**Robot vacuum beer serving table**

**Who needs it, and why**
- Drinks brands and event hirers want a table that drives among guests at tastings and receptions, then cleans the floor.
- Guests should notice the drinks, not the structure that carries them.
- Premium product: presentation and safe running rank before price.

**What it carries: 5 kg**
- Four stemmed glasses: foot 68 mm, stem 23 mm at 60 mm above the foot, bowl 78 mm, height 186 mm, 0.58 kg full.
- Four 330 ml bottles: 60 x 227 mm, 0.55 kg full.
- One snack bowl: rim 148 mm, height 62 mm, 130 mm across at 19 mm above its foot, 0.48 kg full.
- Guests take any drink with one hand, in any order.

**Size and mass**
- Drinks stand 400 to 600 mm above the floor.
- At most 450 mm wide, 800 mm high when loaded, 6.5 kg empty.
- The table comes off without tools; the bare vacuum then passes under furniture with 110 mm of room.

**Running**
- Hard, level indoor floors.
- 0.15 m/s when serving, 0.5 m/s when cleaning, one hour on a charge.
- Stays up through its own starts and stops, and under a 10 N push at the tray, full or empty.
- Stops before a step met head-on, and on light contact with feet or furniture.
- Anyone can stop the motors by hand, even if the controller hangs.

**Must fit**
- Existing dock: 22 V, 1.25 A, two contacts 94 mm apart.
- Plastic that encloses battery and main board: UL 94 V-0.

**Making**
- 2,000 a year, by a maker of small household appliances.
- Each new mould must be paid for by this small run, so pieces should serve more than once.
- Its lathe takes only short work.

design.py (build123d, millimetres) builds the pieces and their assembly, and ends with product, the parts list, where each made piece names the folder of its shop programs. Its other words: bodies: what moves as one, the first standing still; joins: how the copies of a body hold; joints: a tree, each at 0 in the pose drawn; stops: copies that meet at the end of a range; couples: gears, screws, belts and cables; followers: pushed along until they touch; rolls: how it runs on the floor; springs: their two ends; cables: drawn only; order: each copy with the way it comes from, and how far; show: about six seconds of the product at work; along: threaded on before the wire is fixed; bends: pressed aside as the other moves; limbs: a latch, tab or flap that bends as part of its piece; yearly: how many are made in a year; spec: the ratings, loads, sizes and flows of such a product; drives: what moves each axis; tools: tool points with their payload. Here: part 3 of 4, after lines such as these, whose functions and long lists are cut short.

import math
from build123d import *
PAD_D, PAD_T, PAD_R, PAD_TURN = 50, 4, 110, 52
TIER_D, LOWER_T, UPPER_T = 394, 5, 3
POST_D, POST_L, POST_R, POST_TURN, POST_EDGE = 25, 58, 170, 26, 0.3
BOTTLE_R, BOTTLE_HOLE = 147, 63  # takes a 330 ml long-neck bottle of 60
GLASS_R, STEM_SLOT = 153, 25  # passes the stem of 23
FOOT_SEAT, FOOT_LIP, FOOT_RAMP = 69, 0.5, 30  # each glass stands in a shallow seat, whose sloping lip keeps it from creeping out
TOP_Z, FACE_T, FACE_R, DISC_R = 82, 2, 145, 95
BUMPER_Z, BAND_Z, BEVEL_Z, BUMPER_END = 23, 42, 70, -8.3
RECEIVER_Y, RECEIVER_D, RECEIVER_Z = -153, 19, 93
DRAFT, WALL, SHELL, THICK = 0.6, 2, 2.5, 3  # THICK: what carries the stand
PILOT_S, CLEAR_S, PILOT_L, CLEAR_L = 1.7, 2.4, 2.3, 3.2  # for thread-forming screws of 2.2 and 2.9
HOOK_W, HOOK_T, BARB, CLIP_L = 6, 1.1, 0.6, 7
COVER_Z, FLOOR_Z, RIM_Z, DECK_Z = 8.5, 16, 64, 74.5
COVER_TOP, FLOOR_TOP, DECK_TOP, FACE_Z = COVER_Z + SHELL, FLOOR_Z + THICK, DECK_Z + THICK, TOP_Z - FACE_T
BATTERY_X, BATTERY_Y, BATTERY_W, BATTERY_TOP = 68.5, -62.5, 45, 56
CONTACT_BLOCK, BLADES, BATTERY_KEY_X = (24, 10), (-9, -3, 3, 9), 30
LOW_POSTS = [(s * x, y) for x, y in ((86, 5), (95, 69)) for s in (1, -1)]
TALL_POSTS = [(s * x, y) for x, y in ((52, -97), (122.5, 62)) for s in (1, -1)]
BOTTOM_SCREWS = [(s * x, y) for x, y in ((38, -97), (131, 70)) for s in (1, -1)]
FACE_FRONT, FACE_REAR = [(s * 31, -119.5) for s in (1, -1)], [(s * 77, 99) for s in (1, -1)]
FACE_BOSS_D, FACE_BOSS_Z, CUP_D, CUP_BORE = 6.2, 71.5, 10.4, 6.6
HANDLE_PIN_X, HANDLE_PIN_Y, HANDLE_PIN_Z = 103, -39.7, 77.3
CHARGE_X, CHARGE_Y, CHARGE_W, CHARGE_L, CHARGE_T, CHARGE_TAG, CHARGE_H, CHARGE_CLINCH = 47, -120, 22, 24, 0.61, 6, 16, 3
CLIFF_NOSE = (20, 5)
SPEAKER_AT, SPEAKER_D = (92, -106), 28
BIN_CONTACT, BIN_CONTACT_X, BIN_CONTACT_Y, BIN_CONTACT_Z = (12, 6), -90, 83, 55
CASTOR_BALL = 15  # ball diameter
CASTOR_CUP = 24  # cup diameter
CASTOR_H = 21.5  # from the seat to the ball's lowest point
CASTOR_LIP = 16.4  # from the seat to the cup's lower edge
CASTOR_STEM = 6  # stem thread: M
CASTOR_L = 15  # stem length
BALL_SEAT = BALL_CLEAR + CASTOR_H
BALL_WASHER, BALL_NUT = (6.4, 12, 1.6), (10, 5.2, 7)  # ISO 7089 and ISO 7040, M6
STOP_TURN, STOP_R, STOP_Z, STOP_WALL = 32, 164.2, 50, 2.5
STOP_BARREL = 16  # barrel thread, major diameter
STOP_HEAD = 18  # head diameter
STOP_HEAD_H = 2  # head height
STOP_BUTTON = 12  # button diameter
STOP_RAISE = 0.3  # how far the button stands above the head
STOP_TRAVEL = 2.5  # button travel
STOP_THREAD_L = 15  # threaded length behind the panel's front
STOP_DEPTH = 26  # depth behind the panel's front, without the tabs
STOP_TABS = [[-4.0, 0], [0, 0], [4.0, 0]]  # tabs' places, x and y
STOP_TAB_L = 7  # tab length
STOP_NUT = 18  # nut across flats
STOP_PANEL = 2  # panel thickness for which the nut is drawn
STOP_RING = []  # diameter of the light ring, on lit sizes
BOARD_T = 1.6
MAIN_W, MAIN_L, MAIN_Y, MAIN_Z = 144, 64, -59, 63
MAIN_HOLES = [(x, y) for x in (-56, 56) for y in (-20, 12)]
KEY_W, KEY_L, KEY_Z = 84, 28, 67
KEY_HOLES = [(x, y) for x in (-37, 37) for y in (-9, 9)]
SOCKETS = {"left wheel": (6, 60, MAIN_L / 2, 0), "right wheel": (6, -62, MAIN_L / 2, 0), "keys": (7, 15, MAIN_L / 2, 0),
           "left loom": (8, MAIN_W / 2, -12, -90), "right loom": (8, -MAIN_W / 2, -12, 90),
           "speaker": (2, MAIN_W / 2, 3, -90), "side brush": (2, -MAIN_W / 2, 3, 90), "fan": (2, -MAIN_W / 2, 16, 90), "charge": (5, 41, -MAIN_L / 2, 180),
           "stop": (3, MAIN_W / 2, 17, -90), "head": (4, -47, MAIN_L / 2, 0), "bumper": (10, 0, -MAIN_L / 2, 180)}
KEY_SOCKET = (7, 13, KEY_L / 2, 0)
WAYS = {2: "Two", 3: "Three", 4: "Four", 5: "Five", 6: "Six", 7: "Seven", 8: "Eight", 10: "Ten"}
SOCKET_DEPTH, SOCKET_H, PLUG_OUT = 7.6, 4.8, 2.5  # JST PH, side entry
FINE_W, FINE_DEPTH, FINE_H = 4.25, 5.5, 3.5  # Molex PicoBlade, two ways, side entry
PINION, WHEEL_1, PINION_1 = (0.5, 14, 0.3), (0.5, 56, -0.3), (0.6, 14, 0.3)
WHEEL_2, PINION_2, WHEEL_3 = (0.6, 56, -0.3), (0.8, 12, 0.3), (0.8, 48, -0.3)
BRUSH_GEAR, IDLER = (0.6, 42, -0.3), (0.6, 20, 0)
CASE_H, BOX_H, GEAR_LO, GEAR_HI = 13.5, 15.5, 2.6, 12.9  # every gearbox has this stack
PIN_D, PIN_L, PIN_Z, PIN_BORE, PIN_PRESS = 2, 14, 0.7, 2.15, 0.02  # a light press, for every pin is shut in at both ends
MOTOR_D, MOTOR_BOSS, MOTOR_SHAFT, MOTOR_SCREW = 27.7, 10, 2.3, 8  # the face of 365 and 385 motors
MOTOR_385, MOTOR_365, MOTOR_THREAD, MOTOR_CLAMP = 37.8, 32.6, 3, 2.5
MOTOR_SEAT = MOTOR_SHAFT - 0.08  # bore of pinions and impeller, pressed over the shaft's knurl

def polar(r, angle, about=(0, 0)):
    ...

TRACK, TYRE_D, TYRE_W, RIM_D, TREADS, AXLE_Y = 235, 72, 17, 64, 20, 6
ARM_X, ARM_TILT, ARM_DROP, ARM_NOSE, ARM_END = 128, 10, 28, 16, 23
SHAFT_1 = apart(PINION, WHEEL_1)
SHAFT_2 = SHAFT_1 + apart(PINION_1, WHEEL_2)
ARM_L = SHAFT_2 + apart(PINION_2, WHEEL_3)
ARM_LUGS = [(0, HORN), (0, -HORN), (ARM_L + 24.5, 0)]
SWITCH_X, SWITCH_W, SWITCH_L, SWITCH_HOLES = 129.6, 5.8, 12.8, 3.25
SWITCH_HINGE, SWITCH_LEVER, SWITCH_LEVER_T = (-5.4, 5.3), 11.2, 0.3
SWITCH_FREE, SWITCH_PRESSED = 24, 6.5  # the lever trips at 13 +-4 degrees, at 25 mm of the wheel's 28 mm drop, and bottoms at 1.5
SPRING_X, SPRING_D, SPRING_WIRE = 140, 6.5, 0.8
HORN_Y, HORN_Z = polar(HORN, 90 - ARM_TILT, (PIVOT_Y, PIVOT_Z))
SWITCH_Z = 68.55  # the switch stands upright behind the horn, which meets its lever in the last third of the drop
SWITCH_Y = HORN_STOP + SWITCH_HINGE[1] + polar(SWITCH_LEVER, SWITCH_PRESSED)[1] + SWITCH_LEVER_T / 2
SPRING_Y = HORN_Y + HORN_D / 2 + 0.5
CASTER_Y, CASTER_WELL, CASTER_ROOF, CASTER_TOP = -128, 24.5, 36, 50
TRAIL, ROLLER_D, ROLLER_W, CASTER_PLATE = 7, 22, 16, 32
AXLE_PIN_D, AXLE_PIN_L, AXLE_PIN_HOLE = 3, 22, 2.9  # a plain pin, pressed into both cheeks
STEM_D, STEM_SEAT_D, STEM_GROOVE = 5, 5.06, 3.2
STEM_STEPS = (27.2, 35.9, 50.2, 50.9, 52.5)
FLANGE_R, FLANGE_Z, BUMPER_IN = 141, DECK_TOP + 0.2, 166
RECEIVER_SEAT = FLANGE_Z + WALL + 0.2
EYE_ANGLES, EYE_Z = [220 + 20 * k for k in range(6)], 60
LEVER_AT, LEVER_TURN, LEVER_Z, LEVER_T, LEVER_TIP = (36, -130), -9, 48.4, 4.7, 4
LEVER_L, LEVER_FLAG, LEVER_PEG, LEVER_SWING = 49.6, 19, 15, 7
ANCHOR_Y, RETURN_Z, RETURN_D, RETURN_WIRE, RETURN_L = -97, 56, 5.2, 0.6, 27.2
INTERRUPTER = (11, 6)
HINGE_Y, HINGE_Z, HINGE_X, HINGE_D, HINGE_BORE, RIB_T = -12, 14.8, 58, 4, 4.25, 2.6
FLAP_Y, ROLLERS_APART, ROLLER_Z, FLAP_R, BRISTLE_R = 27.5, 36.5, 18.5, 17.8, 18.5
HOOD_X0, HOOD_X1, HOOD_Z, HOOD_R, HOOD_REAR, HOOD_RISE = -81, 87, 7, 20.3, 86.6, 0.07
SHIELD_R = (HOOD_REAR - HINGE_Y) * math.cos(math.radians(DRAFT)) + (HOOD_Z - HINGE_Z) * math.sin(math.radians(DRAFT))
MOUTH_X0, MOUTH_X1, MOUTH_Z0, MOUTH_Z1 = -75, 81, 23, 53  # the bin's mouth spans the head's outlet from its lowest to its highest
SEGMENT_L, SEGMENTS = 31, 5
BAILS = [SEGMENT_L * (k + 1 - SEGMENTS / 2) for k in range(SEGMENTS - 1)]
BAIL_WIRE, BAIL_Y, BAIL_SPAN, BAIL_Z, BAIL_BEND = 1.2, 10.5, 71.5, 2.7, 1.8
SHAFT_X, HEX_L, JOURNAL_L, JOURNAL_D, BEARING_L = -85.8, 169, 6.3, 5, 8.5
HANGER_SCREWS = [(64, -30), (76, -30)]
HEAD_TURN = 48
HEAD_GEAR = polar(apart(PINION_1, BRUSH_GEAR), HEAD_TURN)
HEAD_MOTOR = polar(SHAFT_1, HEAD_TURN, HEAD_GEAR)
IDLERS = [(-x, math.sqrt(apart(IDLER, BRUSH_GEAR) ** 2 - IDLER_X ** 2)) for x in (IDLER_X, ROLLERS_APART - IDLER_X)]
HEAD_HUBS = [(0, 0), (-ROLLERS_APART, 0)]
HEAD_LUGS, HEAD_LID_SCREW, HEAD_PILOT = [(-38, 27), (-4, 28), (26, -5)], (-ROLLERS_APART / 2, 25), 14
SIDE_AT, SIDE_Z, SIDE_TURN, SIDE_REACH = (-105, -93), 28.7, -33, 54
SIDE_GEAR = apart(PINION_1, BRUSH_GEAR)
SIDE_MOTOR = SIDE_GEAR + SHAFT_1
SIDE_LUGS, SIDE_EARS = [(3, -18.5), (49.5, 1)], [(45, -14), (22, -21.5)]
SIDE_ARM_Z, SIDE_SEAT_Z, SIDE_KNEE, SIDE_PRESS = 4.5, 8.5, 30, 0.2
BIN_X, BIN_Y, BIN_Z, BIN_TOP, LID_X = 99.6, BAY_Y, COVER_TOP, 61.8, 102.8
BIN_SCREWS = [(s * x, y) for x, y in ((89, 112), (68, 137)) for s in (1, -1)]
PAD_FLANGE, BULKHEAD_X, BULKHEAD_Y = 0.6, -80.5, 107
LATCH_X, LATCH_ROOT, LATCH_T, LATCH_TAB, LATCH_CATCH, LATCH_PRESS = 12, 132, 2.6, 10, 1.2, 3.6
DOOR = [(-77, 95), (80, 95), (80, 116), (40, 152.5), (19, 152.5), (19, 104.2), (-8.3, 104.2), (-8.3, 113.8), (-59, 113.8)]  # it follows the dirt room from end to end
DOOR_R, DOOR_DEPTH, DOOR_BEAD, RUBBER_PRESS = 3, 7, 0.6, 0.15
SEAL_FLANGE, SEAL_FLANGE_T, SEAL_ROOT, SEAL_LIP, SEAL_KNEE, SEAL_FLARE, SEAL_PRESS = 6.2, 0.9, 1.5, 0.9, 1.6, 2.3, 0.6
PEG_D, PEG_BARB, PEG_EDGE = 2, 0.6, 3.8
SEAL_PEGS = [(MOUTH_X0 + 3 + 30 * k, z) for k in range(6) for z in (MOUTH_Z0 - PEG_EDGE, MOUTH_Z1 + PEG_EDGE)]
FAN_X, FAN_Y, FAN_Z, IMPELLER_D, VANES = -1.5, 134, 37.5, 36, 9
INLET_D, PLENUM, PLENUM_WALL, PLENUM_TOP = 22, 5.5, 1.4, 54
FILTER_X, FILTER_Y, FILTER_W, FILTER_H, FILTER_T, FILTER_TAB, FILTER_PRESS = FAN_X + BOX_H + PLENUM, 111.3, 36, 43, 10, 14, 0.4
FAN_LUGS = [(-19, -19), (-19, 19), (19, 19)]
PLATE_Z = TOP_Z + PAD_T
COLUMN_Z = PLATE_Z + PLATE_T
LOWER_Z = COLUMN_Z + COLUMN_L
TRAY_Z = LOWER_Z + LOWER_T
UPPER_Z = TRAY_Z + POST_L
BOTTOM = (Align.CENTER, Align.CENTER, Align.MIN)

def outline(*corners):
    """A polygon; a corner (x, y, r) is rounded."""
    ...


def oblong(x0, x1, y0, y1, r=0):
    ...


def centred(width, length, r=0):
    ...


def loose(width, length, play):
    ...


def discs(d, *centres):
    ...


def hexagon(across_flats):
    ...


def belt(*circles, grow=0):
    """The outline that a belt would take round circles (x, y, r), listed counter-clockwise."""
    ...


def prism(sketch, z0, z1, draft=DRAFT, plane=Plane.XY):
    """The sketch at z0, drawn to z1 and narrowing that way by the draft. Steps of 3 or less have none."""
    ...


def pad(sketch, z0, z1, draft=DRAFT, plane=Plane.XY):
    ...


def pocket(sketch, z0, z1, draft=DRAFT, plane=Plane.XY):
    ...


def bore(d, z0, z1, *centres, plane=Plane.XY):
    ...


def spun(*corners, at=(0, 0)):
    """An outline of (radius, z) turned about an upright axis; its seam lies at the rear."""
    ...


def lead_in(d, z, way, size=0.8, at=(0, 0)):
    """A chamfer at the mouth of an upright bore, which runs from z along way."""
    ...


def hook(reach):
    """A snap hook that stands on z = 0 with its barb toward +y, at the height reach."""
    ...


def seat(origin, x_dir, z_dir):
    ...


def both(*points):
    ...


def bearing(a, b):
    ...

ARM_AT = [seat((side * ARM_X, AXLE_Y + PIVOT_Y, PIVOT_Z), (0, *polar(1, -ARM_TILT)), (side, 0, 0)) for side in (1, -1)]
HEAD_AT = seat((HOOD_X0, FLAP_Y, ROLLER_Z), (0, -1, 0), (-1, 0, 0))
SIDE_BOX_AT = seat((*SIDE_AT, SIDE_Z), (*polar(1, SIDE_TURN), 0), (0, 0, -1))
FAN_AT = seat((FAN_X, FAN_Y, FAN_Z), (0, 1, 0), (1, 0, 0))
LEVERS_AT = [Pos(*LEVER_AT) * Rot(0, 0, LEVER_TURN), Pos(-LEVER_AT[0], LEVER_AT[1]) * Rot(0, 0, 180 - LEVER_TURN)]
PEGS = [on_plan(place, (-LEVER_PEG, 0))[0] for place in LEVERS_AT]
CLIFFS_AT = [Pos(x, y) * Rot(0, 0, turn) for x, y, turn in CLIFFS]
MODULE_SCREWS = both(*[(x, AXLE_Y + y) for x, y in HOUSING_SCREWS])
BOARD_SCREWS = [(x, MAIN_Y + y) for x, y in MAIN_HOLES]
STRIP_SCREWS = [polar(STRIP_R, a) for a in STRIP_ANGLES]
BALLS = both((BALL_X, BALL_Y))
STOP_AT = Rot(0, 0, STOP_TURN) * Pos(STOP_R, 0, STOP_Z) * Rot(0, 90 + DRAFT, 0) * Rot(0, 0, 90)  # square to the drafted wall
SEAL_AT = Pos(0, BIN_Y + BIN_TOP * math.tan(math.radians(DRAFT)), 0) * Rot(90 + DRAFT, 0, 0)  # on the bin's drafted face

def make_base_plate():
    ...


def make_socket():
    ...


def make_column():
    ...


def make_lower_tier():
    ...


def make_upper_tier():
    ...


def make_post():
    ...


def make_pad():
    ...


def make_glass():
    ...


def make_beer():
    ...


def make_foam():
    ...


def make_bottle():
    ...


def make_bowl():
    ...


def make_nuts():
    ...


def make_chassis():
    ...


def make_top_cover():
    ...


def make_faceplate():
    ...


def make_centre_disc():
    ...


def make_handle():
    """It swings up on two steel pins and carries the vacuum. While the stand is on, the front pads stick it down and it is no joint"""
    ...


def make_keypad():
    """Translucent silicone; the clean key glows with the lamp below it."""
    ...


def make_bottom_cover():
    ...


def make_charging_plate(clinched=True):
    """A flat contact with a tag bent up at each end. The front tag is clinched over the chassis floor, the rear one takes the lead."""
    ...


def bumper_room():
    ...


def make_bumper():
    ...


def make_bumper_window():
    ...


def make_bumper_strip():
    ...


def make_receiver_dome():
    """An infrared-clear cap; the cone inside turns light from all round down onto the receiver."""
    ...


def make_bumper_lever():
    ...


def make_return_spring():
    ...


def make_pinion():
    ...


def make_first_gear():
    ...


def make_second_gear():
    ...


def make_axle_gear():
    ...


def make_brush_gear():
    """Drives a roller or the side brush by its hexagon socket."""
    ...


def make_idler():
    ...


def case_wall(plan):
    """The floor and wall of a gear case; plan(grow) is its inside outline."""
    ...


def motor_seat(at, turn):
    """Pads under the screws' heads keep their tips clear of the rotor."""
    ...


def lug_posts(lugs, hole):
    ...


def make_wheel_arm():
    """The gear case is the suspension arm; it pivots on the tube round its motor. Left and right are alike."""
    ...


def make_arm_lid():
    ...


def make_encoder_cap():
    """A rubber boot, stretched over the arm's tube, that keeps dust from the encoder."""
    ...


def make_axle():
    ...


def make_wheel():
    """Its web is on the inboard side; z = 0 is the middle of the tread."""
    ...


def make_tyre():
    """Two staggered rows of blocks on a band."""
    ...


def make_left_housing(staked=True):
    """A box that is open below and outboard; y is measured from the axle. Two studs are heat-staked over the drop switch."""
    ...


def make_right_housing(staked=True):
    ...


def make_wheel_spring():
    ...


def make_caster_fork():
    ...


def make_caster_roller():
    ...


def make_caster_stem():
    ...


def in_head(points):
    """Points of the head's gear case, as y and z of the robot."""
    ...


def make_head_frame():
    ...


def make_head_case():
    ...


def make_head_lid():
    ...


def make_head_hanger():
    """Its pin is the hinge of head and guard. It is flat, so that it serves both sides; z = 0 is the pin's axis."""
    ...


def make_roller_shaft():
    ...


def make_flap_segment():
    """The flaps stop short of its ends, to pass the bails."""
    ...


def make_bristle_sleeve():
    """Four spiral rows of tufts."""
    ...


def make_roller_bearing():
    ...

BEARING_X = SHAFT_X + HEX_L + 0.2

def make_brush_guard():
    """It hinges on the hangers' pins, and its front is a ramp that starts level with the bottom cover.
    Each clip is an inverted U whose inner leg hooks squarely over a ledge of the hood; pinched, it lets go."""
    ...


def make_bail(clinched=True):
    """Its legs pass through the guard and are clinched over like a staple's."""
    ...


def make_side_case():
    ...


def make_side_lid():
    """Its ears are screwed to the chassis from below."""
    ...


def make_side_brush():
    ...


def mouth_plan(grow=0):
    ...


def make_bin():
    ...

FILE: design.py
def seal_funnel(root, lip):
    """The outside of the seal's snout or, with no wall, its inside: it runs straight to a knee near the shield, and flares there all round."""
    hinge = tuple((SEAL_AT.inverse() * Pos(0, HINGE_Y, HINGE_Z)).position)[1:]
    knee, far = SHIELD_R + SEAL_KNEE, SHIELD_R - 4
    flare = SEAL_FLARE * (knee - far) / (SEAL_KNEE + SEAL_PRESS)
    edges = []
    for z, way in ((MOUTH_Z0, -1), (MOUTH_Z1, 1)):
        angle = math.degrees(math.asin((z + way * lip - hinge[0]) / knee)) - 90
        edges.append([(z + way * root, 0), polar(knee, angle, hinge), polar(far, angle + way * math.degrees(flare / SHIELD_R), hinge)])
    ends = [[(SHIELD_R + 14, x + way * root), (knee, x + way * lip), (far, x + way * (lip + flare))] for x, way in ((MOUTH_X0, -1), (MOUTH_X1, 1))]
    about_hinge = Pos(0, *hinge) * Rot(0, 90, 0)
    snout = prism(outline(*edges[0], *edges[1][::-1]), -BIN_X, BIN_X, 0, Plane.YZ) & (about_hinge * spun(*ends[0], *ends[1][::-1]))
    return snout - about_hinge * prism(discs(2 * (SHIELD_R - SEAL_PRESS - (0 if lip else 0.5))), -BIN_X, BIN_X, 0)


def make_bin_seal():
    """Barbed pegs, pulled through the bin's wall, hold its flange; its lip follows the head's shield, and is drawn 0.6 into it.
    z = 0 is the bin's face, z points to the head and y up."""
    r = PEG_D / 2
    with BuildPart() as seal:
        pad(mouth_plan(SEAL_FLANGE), 0, SEAL_FLANGE_T)
        add(seal_funnel(SEAL_ROOT, SEAL_LIP))
        add(seal_funnel(-0.2, 0), mode=Mode.SUBTRACT)
        with Locations(*SEAL_PEGS):
            add(spun((0, 0), (r, 0), (r, -SHELL), (r + PEG_BARB, -SHELL), (r + PEG_BARB, -SHELL - 0.4), (r - 0.3, -SHELL - 2.2), (0, -SHELL - 2.2)))
    return seal.part


def door_plan(grow=0):
    with BuildSketch() as plan:
        add(outline(*[(x, y, DOOR_R) for x, y in DOOR]))
        if grow:
            offset(amount=grow)
    return plan.sketch


def make_bin_lid():
    """The bin hangs from it. Its tongue latches behind the top cover's rim; a thumb on the tab frees it, and draws the bin by the tab's lip."""
    top, rim = BIN_TOP + WALL, 164.4
    end = rim + LATCH_TAB
    with BuildPart() as lid:
        pad(discs(2 * rim) & outline((-LID_X, 200), (-LID_X, BIN_Y + 3), (3 - BIN_X, BIN_Y), (BIN_X - 3, BIN_Y), (LID_X, BIN_Y + 3), (LID_X, 200)), BIN_TOP, top)
        pad(oblong(-LATCH_X, LATCH_X, LATCH_ROOT - 3, end, 2), top - LATCH_T, top)
        for side in (1, -1):
            pocket(oblong(side * LATCH_X, side * (LATCH_X + 1.4), LATCH_ROOT, 170, 0.6), BIN_TOP, top)
        pad(outline((162, top), (162, RIM_Z + LATCH_CATCH), (161.2, RIM_Z + LATCH_CATCH), (157.5, top)), -4, 4, 0, Plane.YZ)
        pad(oblong(2 - LATCH_X, LATCH_X - 2, end - WALL, end), top, top + 3)
        pad(door_plan(1.6), BIN_TOP, BIN_TOP - 2)  # the door's collar
        pocket(door_plan(1.2), top, top - 1)
        pocket(door_plan(), top - 1, BIN_TOP - 2)
        pad(discs(8, *BIN_SCREWS), BIN_TOP, BIN_TOP - 2.5)
        pocket(discs(4.8, *BIN_SCREWS), top, BIN_TOP - 0.8)
        bore(CLEAR_S, BIN_TOP - 3, top, *BIN_SCREWS)
    return lid.part


def make_filter_door():
    """A dished rubber door over the whole length of the dirt room. Its bead snaps under the lid's collar, and it is peeled out by its fin
    to tip out the dirt or to draw the filter. In the robot the top cover keeps it shut, and it keeps the filter down."""
    top, collar = BIN_TOP + WALL, BIN_TOP - 2
    with BuildPart() as door:
        pad(door_plan(1), top - 1, top)
        pad(door_plan(RUBBER_PRESS), top - 1, collar)
        pad(door_plan(DOOR_BEAD), collar, top - DOOR_DEPTH - 0.1, 18)
        pocket(door_plan(-1.4), top, top - DOOR_DEPTH + 1.6, 6)
        pad(oblong(32, 60, 114, 116.4, 1), top - DOOR_DEPTH + 1.6, top)
    return door.part


def scroll_plan(grow):
    return discs(2 * (20.2 + grow), (0.8, -0.8))


def make_fan_scroll():
    """Off centre round the impeller, and open toward the exhaust slots."""
    with BuildPart() as scroll:
        case_wall(scroll_plan)
        pocket(oblong(0, 30, -13, 5), CASE_H, WALL, 1)
        for lug in FAN_LUGS:
            pad(belt((0, 0, 5), (*lug, 2.5)), 0, WALL)
        lug_posts(FAN_LUGS, PILOT_S)
        motor_seat((0, 0), 0)
    return scroll.part


def make_fan_inlet():
    """Shuts the scroll and the clean side of the bin; the filter's frame lies on its rim."""
    low, high, front = BIN_Z + SHELL - FAN_Z, BIN_TOP - FAN_Z - 0.1, BULKHEAD_Y + 2.1 - FAN_Y
    rim = lambda t: oblong(FILTER_Y - FAN_Y + t, FILTER_Y + FILTER_W - FAN_Y - t, low + t, PLENUM_TOP - FAN_Z - t)
    with BuildPart() as plate:
        pad(outline((front, low, SHELL / 2), (16.3, low), (26.3, low + 9.4), (26.8, high), (front, high)), CASE_H, BOX_H)
        pad(rim(0) - rim(PLENUM_WALL), BOX_H, BOX_H + PLENUM)
        bore(INLET_D, CASE_H, BOX_H)
        bore(CLEAR_S, CASE_H, BOX_H, *FAN_LUGS)
    return plate.part


def make_impeller():
    back = 6.8
    with BuildPart() as impeller:
        pad(discs(IMPELLER_D), back - 1.6, back)
        pad(discs(6), back, 11)
        with BuildSketch(mode=Mode.PRIVATE) as vane:
            with BuildLine():  # curved backward; it turns counter-clockwise, toward the scroll's outlet
                RadiusArc((8, 0), polar(17.6, -45), 13)
                RadiusArc((9.3, 0.4), polar(17.6, -39), 13)
                Line((8, 0), (9.3, 0.4))
                Line(polar(17.6, -45), polar(17.6, -39))
            make_face()
        with PolarLocations(0, VANES):
            add(prism(vane.sketch, back, GEAR_HI))
        bore(MOTOR_SEAT, 0, GEAR_HI)
        lead_in(MOTOR_SEAT, back - 1.6, 1, 0.5)
    return impeller.part


# ======================================================================== boards

def bare_board(width, length, holes, d):
    with BuildPart() as board:
        pad(centred(width, length, 2), 0, BOARD_T)
        bore(d, 0, BOARD_T, *holes)
    return board.part


def make_main_board():
    return bare_board(MAIN_W, MAIN_L, MAIN_HOLES, CLEAR_S)


def make_button_board():
    return bare_board(KEY_W, KEY_L, KEY_HOLES, CLEAR_S)


# ======================================================================== bought parts

def make_motor(length, encoder=False):
    with BuildPart() as motor:
        add(spun((0, 2), (MOTOR_BOSS / 2, 2), (MOTOR_BOSS / 2, 0), (MOTOR_D / 2, 0, 0.9), (MOTOR_D / 2, 5.5 - length), (MOTOR_D / 2 - 0.5, 5.5 - length),
                 (MOTOR_D / 2 - 0.5, -length), (5, -length), (5, -length - 2.5), (0, -length - 2.5)))
        for x in (-9, 9):  # terminals
            pad(Pos(x, 0) * centred(0.4, 2.8), -length, -length - 5, 0)
        if encoder:  # the Hall sensor's board
            pad(discs(26), -length - 2.5, -length - 3.7)
            pad(Pos(0, 9) * centred(4, 2), -length - 3.7, -length - 6.7)
        bore(MOTOR_SHAFT + 0.04, -length - 4, 2)
        bore(2.5, -MOTOR_THREAD, 0, (-MOTOR_SCREW, 0), (MOTOR_SCREW, 0))
    return motor.part


def make_motor_shaft(length, encoder=False):
    with BuildPart() as shaft:
        pad(discs(MOTOR_SHAFT), -length - (7 if encoder else 2.5), 12, 0)
        chamfer(shaft.edges().group_by(Axis.Z)[-1], 0.2)
        if encoder:  # the magnet disc
            pad(discs(14), -length - 4.2, -length - 7)
    return shaft.part


def make_screw(d, length, head, height, tip=True):
    """A pan head screw with a cross recess."""
    point = [(0.1 * d, -length), (d / 2, 0.8 * d - length)] if tip else [(d / 2 - 0.3, -length), (d / 2, 0.3 - length)]
    with BuildPart() as screw:
        add(spun((0, -length), *point, (d / 2, 0), (head / 2, 0), (head / 2, 0.5 * height), (0.33 * head, height), (0, height)))
        pocket(centred(0.55 * head, 0.13 * head) + centred(0.13 * head, 0.55 * head), height, 0.45 * height)
    return screw.part


def make_dowel(d, length):
    with BuildPart() as dowel:
        Cylinder(d / 2, length, align=BOTTOM)
        chamfer(dowel.edges().filter_by(GeomType.CIRCLE), d / 10)
    return dowel.part


def make_ring(inner, outer, length, edge=0):
    with BuildPart() as ring:
        Cylinder(outer / 2, length, align=BOTTOM)
        Hole(inner / 2)
        if edge:
            chamfer(ring.edges().filter_by(GeomType.CIRCLE), edge)
    return ring.part


def make_e_clip():
    with BuildPart() as clip:
        pad(discs(7) - discs(STEM_GROOVE) - outline((-1.35, 0), (1.35, 0), (1.9, 4), (-1.9, 4)), 0, 0.6)
    return clip.part


def make_switch():
    """Subminiature microswitch; the origin lies between its holes, its lever at +y."""
    with BuildPart() as switch:
        pad(oblong(-SWITCH_L / 2, SWITCH_L / 2, -1.5, 5, 0.4), 0, SWITCH_W, 0)
        bore(2, 0, SWITCH_W, (-SWITCH_HOLES, 0), (SWITCH_HOLES, 0))
        bore(1.3, 1.2, SWITCH_W - 1.2, SWITCH_HINGE)
        for x in (-5.08, 0, 5.08):
            pad(oblong(x - 0.25, x + 0.25, -5, -1.5), 2.3, 3.5)
    return switch.part


def make_switch_lever():
    """The origin lies on its hinge."""
    with BuildPart() as lever:
        pad(discs(1.2) + oblong(0, SWITCH_LEVER, -SWITCH_LEVER_T / 2, SWITCH_LEVER_T / 2), 1.3, SWITCH_W - 1.3, 0)
    return lever.part


def clips(place, across):
    """Two hooks, cut free in the sides of a body that is clipped into a window so wide."""
    for turn in (0, 180):
        at = place * Rot(0, 0, turn) * Pos(0, across / 2 - 0.05)
        add(at * prism(oblong(-HOOK_W / 2 - 0.5, HOOK_W / 2 + 0.5, -HOOK_T - 0.7, 2), 0, CLIP_L + 2.5, 0), mode=Mode.SUBTRACT)
        add(at * hook(CLIP_L))


def make_cliff_sensor():
    """Emitter and detector look down two tubes that meet at 60 degrees; z = 0 lies on the chassis floor."""
    with BuildPart() as sensor:
        pad(centred(26, 7, 1), 0, 13, 0)
        pad(loose(*CLIFF_NOSE, -0.1), 0, -4.5, 0)
        clips(from_below(0, 0, CLIP_L - THICK), CLIFF_NOSE[1])
        with Locations(*[Pos(side * 6.5, 0, -4.5) * Rot(0, side * 30, 0) for side in (1, -1)]):
            Cylinder(1.5, 16, mode=Mode.SUBTRACT)
    return sensor.part


def make_proximity_sensor():
    """Its face follows the bumper's inside; the origin is on the robot's axis."""
    with BuildPart() as sensor:
        pad(oblong(BUMPER_IN - 7, BUMPER_IN + 1, -8, 8), EYE_Z - 4.5, EYE_Z + 4.5, 0)
        add(bumper_room().rotate(Axis.Z, 90), mode=Mode.INTERSECT)
        bore(3, BUMPER_IN - 3, BUMPER_IN + 1, (-1.7, EYE_Z), (1.7, EYE_Z), plane=Plane.YZ)
    return sensor.part


def make_receiver():
    with BuildPart() as receiver:
        add(spun((0, -5), (6, -5), (6, 0), (7.2, 0), (7.2, 1), (2.5, 1), (2.5, 5, 2), (0, 5)))
    return receiver.part


def make_interrupter():
    with BuildPart() as fork:
        pad(centred(*INTERRUPTER), 0, 9, 0)
        pocket(centred(3.2, INTERRUPTER[1]), 2.3, 9, 0)
    return fork.part


def make_battery():
    with BuildPart() as pack:
        Box(2 * BATTERY_X, BATTERY_W, 44, align=(Align.CENTER, Align.CENTER, Align.MAX))
        fillet(pack.edges().filter_by(Axis.Z), 5)
        pocket(Pos(BATTERY_KEY_X, -BATTERY_W / 2) * centred(5, 7), 0, -44, 0)
    return pack.part


def make_battery_contacts():
    """Four spring blades in a block under the main board."""
    with BuildPart() as block:
        pad(centred(*CONTACT_BLOCK), 1, MAIN_Z - BATTERY_TOP, 0)
        for x in BLADES:
            pad(Pos(x, 0) * centred(3, 6), 0, 1)
    return block.part


def make_bin_socket():
    roof = RIM_Z - BIN_CONTACT_Z
    with BuildPart() as socket:
        pad(loose(*BIN_CONTACT, -0.1), -3, 14.5, 0)
        pad(centred(BIN_CONTACT[0] + 3, BIN_CONTACT[1] - 0.1), roof - THICK - 1.5, roof - THICK)
        clips(Pos(0, 0, roof - CLIP_L), BIN_CONTACT[1])
        for x in (-3, 3):
            pad(discs(2, (x, 0)), -2, BIN_CONTACT_Y - BIN_Y + PAD_FLANGE, 0, Plane.XZ)
    return socket.part


def make_bin_pads():
    with BuildPart() as pads:
        pad(loose(*BIN_CONTACT, -0.1), 0, -5, 0, Plane.XZ)
        pad(oblong(-7, 7, -PAD_FLANGE, 0), -4, 4, 0)
    return pads.part


def make_connector(ways):
    """A side-entry socket with its keyed plug; the origin is the middle of its mouth, on the board."""
    with BuildPart() as connector:
        pad(oblong(-ways - 0.95, ways + 0.95, -SOCKET_DEPTH, 0), 0, SOCKET_H, 0)
        pad(oblong(-ways - 0.9, ways + 0.9, 0, PLUG_OUT), 0.2, SOCKET_H - 0.3, 0)
        pad(oblong(-1, 1, 0, PLUG_OUT), SOCKET_H - 0.3, SOCKET_H)
    return connector.part


def make_speaker_connector():
    """The loudspeaker's finer socket with its plug; the origin is the middle of its mouth, on the board."""
    with BuildPart() as connector:
        pad(oblong(-FINE_W / 2, FINE_W / 2, -FINE_DEPTH, 0), 0, FINE_H, 0)
        pad(oblong(-FINE_W / 2, FINE_W / 2, 0, PLUG_OUT), 0.2, FINE_H - 0.1, 0)
    return connector.part


def make_speaker():
    with BuildPart() as speaker:
        add(spun((0, 1.2), (5, 1.8), (11, 0.6), (12, 0.6), (12, 0), (SPEAKER_D / 2, 0), (SPEAKER_D / 2, 1.1), (11.4, 3.1), (6.75, 3.1), (6.75, 5), (0, 5)))
    return speaker.part


def make_piezo():
    with BuildPart() as piezo:
        Cylinder(7.5, 0.5, align=BOTTOM)
        Cylinder(5, 0.9, align=BOTTOM)
    return piezo.part

def make_filter():
    """A pleated panel in a rubber frame; a finger under its tab lifts it straight out through the door. x runs across it, y up and z away from the fan."""
    border, pleats, felt = 3, 20, 0.5
    folds = [(border - 0.5 + k * (FILTER_W - 2 * border + 1) / pleats, 1 + k % 2 * (FILTER_T - 4)) for k in range(pleats + 1)]
    with BuildPart() as panel:
        pad(oblong(0, FILTER_W, 0, FILTER_H) - oblong(border, FILTER_W - border, border, FILTER_H - 2 * border), 0, FILTER_T, 0)
        pad(outline(*folds, *[(x, z + 4 * felt) for x, z in folds[::-1]]), -1, 1 - FILTER_H, 0, Plane.XZ)
        pad(oblong(8, FILTER_W - 8, FILTER_H - WALL, FILTER_H), FILTER_T, FILTER_T + FILTER_TAB, 0)
    return panel.part


def make_castor_housing():
    middle = CASTOR_BALL / 2 - CASTOR_H
    mouth = math.sqrt(CASTOR_BALL ** 2 / 4 - (middle + CASTOR_LIP) ** 2)  # the ball's radius at the lower edge
    with BuildPart() as housing:
        with Locations((0, 0, middle / 2)):
            Cylinder(CASTOR_CUP / 2, -middle)
        fillet(housing.edges().group_by(Axis.Z)[-1], CASTOR_CUP * 0.12)
        with Locations((0, 0, (middle - CASTOR_LIP) / 2)):
            Cone(mouth + 1, CASTOR_CUP / 2, CASTOR_LIP + middle)  # cover that keeps the ball in
        with Locations((0, 0, middle)):
            Sphere(CASTOR_BALL / 2 + 0.1, mode=Mode.SUBTRACT)
        with Locations((0, 0, CASTOR_L / 2)):
            Cylinder(CASTOR_STEM / 2, CASTOR_L)
        chamfer(housing.edges().group_by(Axis.Z)[-1], CASTOR_STEM * 0.1)
    return housing.part


def make_castor_ball():
    with BuildPart() as ball:
        with Locations((0, 0, CASTOR_BALL / 2 - CASTOR_H)):
            Sphere(CASTOR_BALL / 2)
    return ball.part


def make_lock_nut(d, across_flats, hexagon_h, height):
    with BuildPart() as nut:
        pad(hexagon(across_flats), 0, hexagon_h, 0)
        add(spun((0, hexagon_h), (0.47 * across_flats, hexagon_h), (0.47 * across_flats, height, 0.7), (0, height)))
        Hole(d / 2)
    return nut.part


def make_stop_body():
    with BuildPart() as body:
        with Locations((0, 0, STOP_HEAD_H / 2)):
            Cylinder(STOP_HEAD / 2, STOP_HEAD_H)
        chamfer(body.edges().sort_by(Axis.Z)[-1], 0.8)
        with Locations((0, 0, -STOP_THREAD_L / 2)):
            Cylinder(STOP_BARREL / 2, STOP_THREAD_L)
        with Locations((0, 0, -STOP_DEPTH / 2)):
            Cylinder(STOP_BARREL / 2 - 1, STOP_DEPTH)  # plastic switch block
        with Locations(*[(x, y, -STOP_DEPTH - STOP_TAB_L / 2) for x, y in STOP_TABS]):
            Box(0.5, 2.2 if STOP_BARREL < 14 else 2.8, STOP_TAB_L)
        with Locations(*[Location((x, y, -STOP_DEPTH - STOP_TAB_L + 2), (0, 90, 0)) for x, y in STOP_TABS]):
            Cylinder(0.6, 1, mode=Mode.SUBTRACT)
        for ring in STOP_RING:  # light ring round the button
            with Locations((0, 0, STOP_HEAD_H)):
                Cylinder(ring / 2, 0.5, mode=Mode.SUBTRACT)
        with Locations((0, 0, STOP_HEAD_H - 2.6 - STOP_TRAVEL)):
            Cylinder(STOP_BUTTON / 2 + 0.1, 9, align=(Align.CENTER, Align.CENTER, Align.MIN), mode=Mode.SUBTRACT)
    return body.part


def make_stop_button():
    with BuildPart() as button:
        with Locations((0, 0, STOP_HEAD_H - 2.5)):
            Cylinder(STOP_BUTTON / 2, 2.5 + STOP_RAISE, align=(Align.CENTER, Align.CENTER, Align.MIN))
        fillet(button.edges().sort_by(Axis.Z)[-1], 0.25)
    return button.part


def make_stop_nut():
    with BuildPart() as nut:
        with BuildSketch(Plane.XY.offset(-STOP_PANEL)):
            RegularPolygon(STOP_NUT / 2, 6, major_radius=False)
            Circle(STOP_BARREL / 2 + 0.04, mode=Mode.SUBTRACT)
        extrude(amount=-3)
    return nut.part


def meshed(turn, driver, way, driven):
    """How far a gear is turned so that it meshes with a driver that is turned by turn, and sees it toward way."""
    return way + 180 - (180 - driver[1] * (way - turn)) / driven[1]


def put(at, turn=0, z=0, flip=False):
    """A place in a gearbox; flip turns a gear over within the stack."""
    return Pos(*at, z) * Rot(0, 0, turn) * (Pos(0, 0, BOX_H) * Rot(180, 0, 0) if flip else Pos())


def from_below(x, y, z):
    return Pos(x, y, z) * Rot(180, 0, 0)


def socket_at(name):
    ways, x, y, turn = SOCKETS[name]
    return Pos(x, MAIN_Y + y, MAIN_Z + BOARD_T) * Rot(0, 0, turn)


KEY_SOCKET_AT = Pos(*KEY_SOCKET[1:3], KEY_Z + BOARD_T) * Rot(0, 0, KEY_SOCKET[3])
ROLLERS_AT = [seat((SHAFT_X, y, z), (0, -1, 0), (1, 0, 0)) for y, z in in_head(HEAD_HUBS)]
SWITCHES_AT = [seat((x, AXLE_Y + SWITCH_Y, SWITCH_Z), (0, 0, -1), (-1, 0, 0)) for x in (SWITCH_X + SWITCH_W, -SWITCH_X)]
PIEZO_Y = 56
PIEZO_AT = Pos(0, PIEZO_Y, ROLLER_Z + HOOD_R + (PIEZO_Y - FLAP_Y) * HOOD_RISE) * Rot(math.degrees(math.atan(HOOD_RISE)), 0, 0)
MOTORS_AT = [*[place * put((0, 0), 90) for place in ARM_AT], HEAD_AT * put(HEAD_MOTOR, HEAD_TURN + 90), FAN_AT * put((0, 0), 90), SIDE_BOX_AT * put((SIDE_MOTOR, 0), 90)]

if __name__ == "__main__":
    # each gear is turned into mesh with the one before it
    turn_2 = meshed(0, WHEEL_3, 180, PINION_2)
    turn_1 = meshed(turn_2, WHEEL_2, 180, PINION_1)
    turn_0 = meshed(turn_1, WHEEL_1, 180, PINION)
    head_1 = meshed(0, BRUSH_GEAR, HEAD_TURN, PINION_1)
    head_0 = meshed(head_1, WHEEL_1, HEAD_TURN, PINION)
    idler_1 = meshed(0, BRUSH_GEAR, bearing(HEAD_HUBS[0], IDLERS[0]), IDLER)
    idler_2 = meshed(idler_1, IDLER, 180, IDLER)
    rear_turn = meshed(idler_2, IDLER, bearing(IDLERS[1], HEAD_HUBS[1]), BRUSH_GEAR)
    brush_turn = bearing(SIDE_AT, (0, 0))  # one arm points to the middle
    side_turn = SIDE_TURN - brush_turn
    side_1 = meshed(side_turn, BRUSH_GEAR, 0, PINION_1)
    side_0 = meshed(side_1, WHEEL_1, 0, PINION)
    rollers = [ROLLERS_AT[0], ROLLERS_AT[1] * Rot(0, 0, -rear_turn)]
    sleeve_z = -SEGMENTS * SEGMENT_L / 2 - SHAFT_X
    wheel_z = TRACK / 2 - ARM_X

    small = lambda length: make_screw(2.2, length, 4.2, 1.8)
    large = lambda length: make_screw(2.9, length, 5.5, 2.4)
    socket, post, coin, glass, beer, foam, bottle = make_socket(), make_post(), make_pad(), make_glass(), make_beer(), make_foam(), make_bottle()
    pinion, first_gear, second_gear, axle_gear, brush_gear, idler = make_pinion(), make_first_gear(), make_second_gear(), make_axle_gear(), make_brush_gear(), make_idler()
    arm, arm_lid, cap, axle, wheel, tyre, wheel_spring = make_wheel_arm(), make_arm_lid(), make_encoder_cap(), make_axle(), make_wheel(), make_tyre(), make_wheel_spring()
    wheel_motor, wheel_shaft = make_motor(MOTOR_385, True), make_motor_shaft(MOTOR_385, True)
    brush_motor, brush_shaft = make_motor(MOTOR_385), make_motor_shaft(MOTOR_385)
    pin, inner_bush, outer_bush, switch, switch_lever = make_dowel(PIN_D, PIN_L), make_ring(6, 10, 6, 0.3), make_ring(4, 8, 4, 0.3), make_switch(), make_switch_lever()
    lever, return_spring, interrupter, washer, eye, cliff = make_bumper_lever(), make_return_spring(), make_interrupter(), make_ring(3.2, 7, 0.5), make_proximity_sensor(), make_cliff_sensor()
    hanger, roller_shaft, segment, roller_bearing, bail, charging_plate = make_head_hanger(), make_roller_shaft(), make_flap_segment(), make_roller_bearing(), make_bail(), make_charging_plate()
    motor_screw, small_6, small_9, small_22, large_9 = make_screw(2.5, 5, 5, 2.1, False), small(6.5), small(9.5), small(22), large(9.5)
    connector, axle_pin = {ways: make_connector(ways) for ways in WAYS}, make_dowel(AXLE_PIN_D, AXLE_PIN_L)
    castor, ball, castor_washer, castor_nut = make_castor_housing(), make_castor_ball(), make_ring(*BALL_WASHER), make_lock_nut(CASTOR_STEM, *BALL_NUT)
    glasses = [Pos(*polar(GLASS_R, 90 * k), TRAY_Z - FOOT_LIP) for k in range(4)]

    assembly = Compound(children=[
        make_chassis(),  # Chassis-1
        make_top_cover(),  # Top cover-1
        make_faceplate(),  # Faceplate-1
        make_centre_disc(),  # Centre disc-1
        make_handle(),  # Handle-1
        *[seat((side * HANDLE_PIN_X, HANDLE_PIN_Y, HANDLE_PIN_Z), (0, 1, 0), (side, 0, 0)) * pin for side in (1, -1)],  # Handle pin
        make_keypad(),  # Keypad-1
        make_bottom_cover(),  # Bottom cover-1
        *[Pos(*at, DECK_TOP) * large_9 for at in LOW_POSTS + TALL_POSTS],  # Top screw
        *[from_below(*at, FLOOR_Z - WALL) * large_9 for at in BOTTOM_SCREWS],  # Bottom screw
        *[from_below(*at, FACE_BOSS_Z - WALL) * large_9 for at in FACE_FRONT + FACE_REAR],  # Faceplate screw
        *[Pos(*at, BALL_SEAT) * castor for at in BALLS],  # Ball castor
        *[Pos(*at, BALL_SEAT) * ball for at in BALLS],  # Castor ball
        *[Pos(*at, BALL_SEAT + THICK) * castor_washer for at in BALLS],  # Castor washer
        *[Pos(*at, BALL_SEAT + THICK + BALL_WASHER[2]) * castor_nut for at in BALLS],  # Castor nut
        STOP_AT * make_stop_body(),  # Stop switch-1
        STOP_AT * make_stop_button(),  # Stop button-1
        STOP_AT * Pos(0, 0, STOP_PANEL - STOP_WALL) * Rot(0, 0, 90) * make_stop_nut(),  # Stop switch nut-1
        *[Pos(side * CHARGE_X, CHARGE_Y, COVER_TOP) * charging_plate for side in (1, -1)],  # Charging plate
        *[place * Pos(0, 0, FLOOR_TOP) * cliff for place in CLIFFS_AT],  # Cliff sensor
        Pos(*SPEAKER_AT, FLOOR_TOP) * make_speaker(),  # Loudspeaker-1
        Pos(0, BATTERY_Y, BATTERY_TOP) * make_battery(),  # Battery-1
        Pos(0, BATTERY_Y, BATTERY_TOP) * make_battery_contacts(),  # Battery contacts-1
        Pos(0, MAIN_Y, MAIN_Z) * make_main_board(),  # Main board-1
        Pos(0, 0, KEY_Z) * make_button_board(),  # Button board-1
        *[Pos(*at, MAIN_Z + BOARD_T) * small_6 for at in BOARD_SCREWS],  # Main board screw
        *[Pos(*at, KEY_Z + BOARD_T) * small_6 for at in KEY_HOLES],  # Button board screw
        socket_at("speaker") * make_speaker_connector(),  # Speaker connector-1
        *[socket_at(name) * connector[2] for name in ("side brush", "fan")],  # Two way connector
        socket_at("stop") * connector[3],  # Three way connector-1
        socket_at("head") * connector[4],  # Four way connector-1
        socket_at("charge") * connector[5],  # Five way connector-1
        *[socket_at(name) * connector[6] for name in ("left wheel", "right wheel")],  # Six way connector
        *[place * connector[7] for place in (socket_at("keys"), KEY_SOCKET_AT)],  # Seven way connector
        *[socket_at(name) * connector[8] for name in ("left loom", "right loom")],  # Eight way connector
        socket_at("bumper") * connector[10],  # Ten way connector-1

        make_bumper(),  # Bumper-1
        make_bumper_window(),  # Bumper window-1
        make_bumper_strip(),  # Bumper strip-1
        *[from_below(*at, BUMPER_Z - WALL) * small_9 for at in STRIP_SCREWS],  # Strip screw
        Pos(0, RECEIVER_Y, RECEIVER_SEAT) * make_receiver(),  # Beacon receiver-1
        Pos(0, RECEIVER_Y, RECEIVER_SEAT) * make_receiver_dome(),  # Receiver dome-1
        *[Rot(0, 0, angle) * eye for angle in EYE_ANGLES],  # Proximity sensor
        *[place * Pos(0, 0, LEVER_Z) * lever for place in LEVERS_AT],  # Bumper lever
        *[place * Pos(0, 0, LEVER_Z + LEVER_T + 0.2) * washer for place in LEVERS_AT],  # Lever washer
        *[place * Pos(0, 0, LEVER_Z + LEVER_T + 0.7) * small_9 for place in LEVERS_AT],  # Lever screw
        *[place * Pos(-LEVER_FLAG, 0, CASTER_ROOF + THICK) * interrupter for place in LEVERS_AT],  # Bump sensor
        *[Pos(x, y + 1.6, RETURN_Z) * Rot(-90, 0, 0) * return_spring for x, y in PEGS],  # Return spring

        Pos(0, AXLE_Y) * make_left_housing(),  # Left wheel housing-1
        Pos(0, AXLE_Y) * make_right_housing(),  # Right wheel housing-1
        *[from_below(*at, FLOOR_Z - WALL) * large_9 for at in MODULE_SCREWS],  # Module screw
        *[place * arm for place in ARM_AT],  # Wheel arm
        *[place * arm_lid for place in ARM_AT],  # Arm lid
        *[place * Pos(*at, BOX_H) * small_9 for place in ARM_AT for at in ARM_LUGS],  # Arm screw
        *[place * Rot(0, 0, turn) * cap for place, turn in zip(ARM_AT, (0, 180))],  # Encoder cap
        *[place * wheel_motor for place in MOTORS_AT[:2]],  # Wheel motor
        *[place * wheel_shaft for place in ARM_AT],  # Wheel motor shaft
        *[place * brush_motor for place in MOTORS_AT[2:4]],  # Brush motor
        *[place * brush_shaft for place in MOTORS_AT[2:4]],  # Brush motor shaft
        MOTORS_AT[4] * make_motor(MOTOR_365),  # Side motor-1
        MOTORS_AT[4] * make_motor_shaft(MOTOR_365),  # Side motor shaft-1
        *[place * Pos(x, 0, MOTOR_CLAMP) * motor_screw for place in MOTORS_AT for x in (-MOTOR_SCREW, MOTOR_SCREW)],  # Motor screw
        *[place * put((0, 0), turn_0, GEAR_LO - 0.2) * pinion for place in ARM_AT],  # Pinion
        HEAD_AT * put(HEAD_MOTOR, head_0, GEAR_HI - 5.2) * pinion,  # Pinion-3
        SIDE_BOX_AT * put((SIDE_MOTOR, 0), side_0, GEAR_LO - 0.2) * pinion,  # Pinion-4
        *[place * put((SHAFT_1, 0), turn_1) * first_gear for place in ARM_AT],  # First gear
        HEAD_AT * put(HEAD_GEAR, head_1, flip=True) * first_gear,  # First gear-3
        SIDE_BOX_AT * put((SIDE_GEAR, 0), side_1) * first_gear,  # First gear-4
        *[place * put((SHAFT_2, 0), turn_2) * second_gear for place in ARM_AT],  # Second gear
        *[place * Pos(ARM_L, 0) * axle_gear for place in ARM_AT],  # Axle gear
        *[place * Pos(x, 0, PIN_Z) * pin for place in ARM_AT for x in (SHAFT_1, SHAFT_2)],  # Gear pin
        *[HEAD_AT * Pos(*at, PIN_Z) * pin for at in (HEAD_GEAR, *IDLERS)],  # Gear pin
        SIDE_BOX_AT * Pos(SIDE_GEAR, 0, PIN_Z) * pin,  # Gear pin-8
        *[place * Pos(ARM_L, 0, GEAR_LO - 6.2) * inner_bush for place in ARM_AT],  # Inner bush
        *[place * Pos(ARM_L, 0, BOX_H - 4) * outer_bush for place in ARM_AT],  # Outer bush
        *[place * Pos(ARM_L, 0) * axle for place in ARM_AT],  # Axle
        *[place * Pos(ARM_L, 0, wheel_z) * wheel for place in ARM_AT],  # Wheel
        *[place * Pos(ARM_L, 0, wheel_z) * tyre for place in ARM_AT],  # Tyre
        *[Pos(side * SPRING_X, AXLE_Y + SPRING_Y, HORN_Z) * Rot(-90, 0, 0) * wheel_spring for side in (1, -1)],  # Wheel spring
        *[place * switch for place in SWITCHES_AT],  # Drop switch
        *[place * put(SWITCH_HINGE, SWITCH_FREE) * switch_lever for place in SWITCHES_AT],  # Drop switch lever

        Pos(0, CASTER_Y) * make_caster_fork(),  # Caster fork-1
        Pos(0, CASTER_Y) * make_caster_stem(),  # Caster stem-1
        Pos(0, CASTER_Y, STEM_STEPS[2] + 0.05) * make_e_clip(),  # Caster clip-1
        Pos(0, CASTER_Y + TRAIL, ROLLER_D / 2) * Rot(0, 90, 0) * make_caster_roller(),  # Caster roller-1
        Pos(-AXLE_PIN_L / 2, CASTER_Y + TRAIL, ROLLER_D / 2) * Rot(0, 90, 0) * axle_pin,  # Caster pin-1

        make_head_frame(),  # Head frame-1
        HEAD_AT * make_head_case(),  # Head gear case-1
        HEAD_AT * make_head_lid(),  # Head gear lid-1
        *[HEAD_AT * Pos(*at, BOX_H) * small_22 for at in HEAD_LUGS],  # Head case screw
        HEAD_AT * Pos(*HEAD_LID_SCREW, BOX_H) * small_9,  # Head lid screw-1
        *[HEAD_AT * put(at, turn) * brush_gear for at, turn in zip(HEAD_HUBS, (0, rear_turn))],  # Brush gear
        *[HEAD_AT * put(at, turn) * idler for at, turn in zip(IDLERS, (idler_1, idler_2))],  # Idler gear
        *[place * roller_shaft for place in rollers],  # Roller shaft
        *[rollers[0] * Pos(0, 0, sleeve_z + k * SEGMENT_L) * segment for k in range(SEGMENTS)],  # Flap segment
        rollers[1] * Pos(0, 0, sleeve_z) * make_bristle_sleeve(),  # Bristle sleeve-1
        *[place * Pos(0, 0, BEARING_X - SHAFT_X) * roller_bearing for place in ROLLERS_AT],  # Roller bearing
        make_brush_guard(),  # Brush guard-1
        *[Pos(x, BAIL_Y) * bail for x in BAILS],  # Bail
        PIEZO_AT * make_piezo(),  # Dirt sensor-1
        *[Pos(0, 0, HINGE_Z) * Rot(0, turn, 0) * hanger for turn in (0, 180)],  # Head hanger
        *[from_below(*at, 2 * HINGE_Z - FLOOR_Z) * large_9 for at in both(*HANGER_SCREWS)],  # Hanger screw

        SIDE_BOX_AT * make_side_case(),  # Side gear case-1
        SIDE_BOX_AT * make_side_lid(),  # Side gear lid-1
        SIDE_BOX_AT * put((0, 0), side_turn, flip=True) * brush_gear,  # Brush gear-3
        *[SIDE_BOX_AT * Pos(*at, BOX_H) * small_9 for at in SIDE_LUGS],  # Side lid screw
        *[SIDE_BOX_AT * Pos(*at, BOX_H) * small_9 for at in SIDE_EARS],  # Side module screw
        Pos(*SIDE_AT) * Rot(0, 0, brush_turn) * make_side_brush(),  # Side brush-1
        from_below(*SIDE_AT, SIDE_SEAT_Z) * small(16),  # Side brush screw-1

        make_bin(),  # Bin-1
        make_bin_lid(),  # Bin lid-1
        make_filter_door(),  # Filter door-1
        SEAL_AT * make_bin_seal(),  # Bin seal-1
        *[Pos(*at, BIN_TOP - 0.8) * small_9 for at in BIN_SCREWS],  # Bin screw
        FAN_AT * make_fan_scroll(),  # Fan scroll-1
        FAN_AT * make_fan_inlet(),  # Fan inlet-1
        FAN_AT * make_impeller(),  # Impeller-1
        *[FAN_AT * Pos(*at, BOX_H) * small_9 for at in FAN_LUGS],  # Fan screw
        seat((FILTER_X, FILTER_Y, BIN_Z + SHELL), (0, 1, 0), (1, 0, 0)) * make_filter(),  # Filter-1
        Pos(BIN_CONTACT_X, BIN_CONTACT_Y, BIN_CONTACT_Z) * make_bin_socket(),  # Bin contact pins-1
        Pos(BIN_CONTACT_X, BIN_Y, BIN_CONTACT_Z) * make_bin_pads(),  # Bin contact pads-1

        *[Pos(*polar(PAD_R, PAD_TURN + 90 * k), TOP_Z) * coin for k in range(4)],  # Pad
        Pos(0, 0, PLATE_Z) * make_base_plate(),  # Base plate-1
        Pos(0, 0, COLUMN_Z) * socket,  # Socket-1
        Pos(0, 0, COLUMN_Z) * make_column(),  # Column-1
        from_below(0, 0, LOWER_Z) * socket,  # Socket-2
        Pos(0, 0, LOWER_Z) * make_lower_tier(),  # Lower tier-1
        *[Pos(*polar(POST_R, POST_TURN + 90 * k), TRAY_Z) * post for k in range(4)],  # Post
        Pos(0, 0, UPPER_Z) * make_upper_tier(),  # Upper tier-1
        *[place * glass for place in glasses],  # Glass
        *[place * beer for place in glasses],  # Beer
        *[place * foam for place in glasses],  # Beer head
        *[Pos(*polar(BOTTLE_R, 45 + 90 * k), TRAY_Z) * bottle for k in range(4)],  # Bottle
        Pos(0, 0, UPPER_Z + UPPER_T) * make_bowl(),  # Bowl-1
        Pos(0, 0, UPPER_Z + UPPER_T) * make_nuts(),  # Snack-1
    ])


# ======================================================================== product

def copies(name, *numbers):
    return [f"{name}-{n}" for n in numbers]


def every(name, count, first=1):
    return copies(name, *range(first, first + count))


def made(name, material, finish, **more):
    return {name: {"folder": name.lower().replace(" ", "_"), "material": material, "finish": finish, **more}}


def bought(name, what, material, finish, grams, **more):
    return {name: {"bought": what, "material": material, "finish": finish, "grams": grams, **more}}


def motor(name, what, grams):
    threads = [{"male": False, "d": 2.5, "pitch": 0.45, "from": [x, 0, 0], "to": [x, 0, -MOTOR_THREAD]} for x in (-MOTOR_SCREW, MOTOR_SCREW)]
    return {**bought(name, what, "steel", "zinc steel", grams, threads=threads), **bought(name + " shaft", what, "steel", "steel", 2)}


def where(place, x=0, y=0, z=0):
    return tuple(round(v, 3) for v in (place * Pos(x, y, z)).position)


def hinge(name, on, at, axis=(1, 0, 0), **more):
    return {"name": name, "type": "hinge", "on": on, "moves": name, "at": list(at), "axis": list(axis), **more}


def mesh(follows, follower, drive, driver, ratio):
    return {"follows": follows, "drive": drive, "ratio": ratio, "between": [follower, driver]}


def step(names, way=None, travel=40, **more):
    return {"put": [names] if isinstance(names, str) else names, **({"from": list(way), "travel": travel} if way else {}), **more}


def group(name, *steps):
    return {"group": name, "steps": list(steps)}


def cable(d, colour, *route):
    """Feed and return, side by side. A route is points, with a body's name before those that the body carries;
    in place of a point, a list gives each core its own."""
    stops, body = [], "frame"
    for item in route:
        if isinstance(item, str):
            body = item
        else:
            stops.append((body, [Vector(*p) for p in (item if isinstance(item, list) else [item, item])]))

    def ways(points):
        legs = [(b - a).normalized() for a, b in zip(points, points[1:])]
        return [legs[0], *[(a + b).normalized() for a, b in zip(legs, legs[1:])], legs[-1]]

    side, cores = None, ([], [])
    for (body, (a, b)), way in zip(stops[::-1], ways([(a + b) / 2 for body, (a, b) in stops])[::-1]):
        side = b - a if a != b else side or way.cross(Vector(0.01, 0, 1))
        side = (side - way * side.dot(way)).normalized()
        for core, at in zip(cores, (a, b) if a != b else (a - side * d / 2, a + side * d / 2)):
            core.insert(0, at)
    return [{"d": d, "finish": name + " plastic", "through": [[body, [round(v, 2) for v in at], [round(v, 3) for v in way]] for (body, _), at, way in zip(stops, core, ways(core))]}
            for name, core in zip((colour, "black"), cores)]


def plug(name, across=0, out=0):
    """The point where a lead enters a plug on the main board, or a point in front of it."""
    return where(socket_at(name), across, PLUG_OUT + out, SOCKET_H / 2)


UP, DOWN, LEFT, RIGHT, FRONT, REAR = (0, 0, 1), (0, 0, -1), (1, 0, 0), (-1, 0, 0), (0, -1, 0), (0, 1, 0)
SIDES = [(1, "left", 1), (2, "right", -1)]
STOP_OUT = Plane(STOP_AT).z_dir
BLACK, BLUE, GREY, WHITE, SILVER, YELLOW = "#17171a plastic", "#1f3fa8 plastic", "#8c9096 plastic", "#ecebe4 plastic", "#c4c4c6 paint", "#e8c020 plastic"
POM = "acetal (POM)"
BALL_CASTOR, PUSH_BUTTON = "ball castor with stem 15, M6 x 15, nylon ball, 10 kg", "panel push button 16 mm, latching, flush, 3 A"
WHEEL_RATIO = WHEEL_1[1] / PINION[1] * WHEEL_2[1] / PINION_1[1] * WHEEL_3[1] / PINION_2[1]  # 64
BRUSH_RATIO = WHEEL_1[1] / PINION[1] * BRUSH_GEAR[1] / PINION_1[1]  # 12
MAIN_CONNECTORS = ["Speaker connector-1", *[f"{name} way connector-1" for name in WAYS.values()], *[f"{name} way connector-2" for name in ("Two", "Six", "Eight")]]

pieces = {
    **made("Chassis", "PC-ABS V0", BLACK), **made("Top cover", "PC-ABS V0", BLACK), **made("Bottom cover", "PC-ABS V0", BLACK),
    **made("Faceplate", "ABS", SILVER), **made("Handle", "ABS", SILVER), **made("Centre disc", "PC", "#0c0c0e plastic"), **made("Keypad", "silicone", "translucent white plastic"),
    **made("Charging plate", "nickel silver", "nickel", set=True),
    **made("Main board", "FR4", "green"), **made("Button board", "FR4", "green"),
    **made("Bumper", "ABS", "#1d1d20 plastic"), **made("Bumper window", "PC", "#0a0a0e plastic"), **made("Bumper strip", "ABS", BLACK), **made("Receiver dome", "PC", "#0a0a0e plastic"),
    **made("Bumper lever", POM, WHITE), **made("Return spring", "stainless steel 304", "stainless steel"),
    **made("Left wheel housing", "ABS", BLUE, set=True), **made("Right wheel housing", "ABS", BLUE, set=True), **made("Wheel arm", POM, BLACK), **made("Arm lid", POM, BLACK), **made("Encoder cap", "TPE", "#17171a rubber"),
    **made("Pinion", "PA6", WHITE), **made("First gear", POM, WHITE), **made("Second gear", "PA6", WHITE), **made("Axle gear", POM, WHITE), **made("Brush gear", "PA6", WHITE), **made("Idler gear", POM, WHITE),
    **made("Axle", "stainless steel 303", "stainless steel"), **made("Wheel", "PA6", BLACK), **made("Tyre", "rubber NR", "#2a2a2c rubber"), **made("Wheel spring", "spring steel", "steel"),
    **made("Caster fork", "PA6", BLACK), **made("Caster stem", "stainless steel 303", "stainless steel"), **made("Caster roller", POM, WHITE),
    **made("Head frame", "ABS", GREY), **made("Head gear case", POM, GREY), **made("Head gear lid", POM, GREY), **made("Head hanger", POM, BLUE), **made("Brush guard", "ABS", GREY),
    **made("Roller shaft", "stainless steel 303", "stainless steel"), **made("Flap segment", "TPE", "#55585c rubber"), **made("Roller bearing", POM, YELLOW), **made("Bail", "stainless spring steel 301", "stainless steel", set=True),
    **made("Side gear case", POM, BLUE), **made("Side gear lid", POM, BLUE), **made("Side brush", "TPU", BLACK),
    **made("Bin", "PC", BLACK), **made("Bin lid", "PC", BLACK), **made("Filter door", "TPE", "#55585c rubber"), **made("Bin seal", "TPE", "#17171a rubber"),
    **made("Fan scroll", "ABS", GREY), **made("Fan inlet", "ABS", GREY), **made("Impeller", "PA6", WHITE),
    **made("Base plate", "acrylic", "clear"), **made("Socket", "acrylic", "clear"), **made("Column", "acrylic", "clear"),
    **made("Lower tier", "acrylic", "clear"), **made("Upper tier", "acrylic", "clear"), **made("Post", "acrylic", "clear"),
    **{name: {"bought": "TAPPING 2.9x9.5"} for name in ("Top screw", "Bottom screw", "Module screw", "Hanger screw", "Faceplate screw")},
    **{name: {"bought": "TAPPING 2.2x9.5"} for name in ("Strip screw", "Lever screw", "Arm screw", "Head lid screw", "Side lid screw", "Side module screw", "Bin screw", "Fan screw")},
    "Main board screw": {"bought": "TAPPING 2.2x6.5"}, "Button board screw": {"bought": "TAPPING 2.2x6.5"}, "Head case screw": {"bought": "TAPPING 2.2x22"},
    "Side brush screw": {"bought": "TAPPING 2.2x16"},  # the brush is driven by its hexagon, so that no torque works on this screw
    "Motor screw": {"bought": "ISO7045 M2.5x5"},  # with a nylon locking patch

    "Lever washer": {"bought": "ISO7089 M3"}, "Gear pin": {"bought": "ISO2338 2x14"}, "Handle pin": {"bought": "ISO2338 2x14"}, "Caster clip": {"bought": "DIN6799 3.2"},
    "Caster pin": {"bought": "ISO2338 3x22"}, "Castor washer": {"bought": "ISO7089 M6"}, "Castor nut": {"bought": "ISO7040 M6"},
    **bought("Ball castor", BALL_CASTOR, "zinc steel", "zinc steel", 38.4, threads=[{"male": True, "d": CASTOR_STEM, "pitch": 1, "from": [0, 0, 0], "to": [0, 0, CASTOR_L]}]),
    **bought("Castor ball", BALL_CASTOR, "PA6", WHITE, 2),
    **bought("Stop switch", PUSH_BUTTON, "stainless steel 304", "stainless steel", 13.7, threads=[{"male": True, "d": STOP_BARREL, "pitch": 1, "from": [0, 0, 0], "to": [0, 0, -STOP_THREAD_L]}]),
    **bought("Stop button", PUSH_BUTTON, "stainless steel 304", "red paint", 2.3),
    **bought("Stop switch nut", PUSH_BUTTON, "nickel brass", "nickel", 2.4, threads=[{"male": False, "d": STOP_BARREL, "pitch": 1, "from": [0, 0, -STOP_PANEL], "to": [0, 0, -STOP_PANEL - 3]}]),
    **bought("Inner bush", "sintered bronze bush 6 x 10 x 6", "sintered bronze SINT-A50, oil-soaked", "bronze", 2),
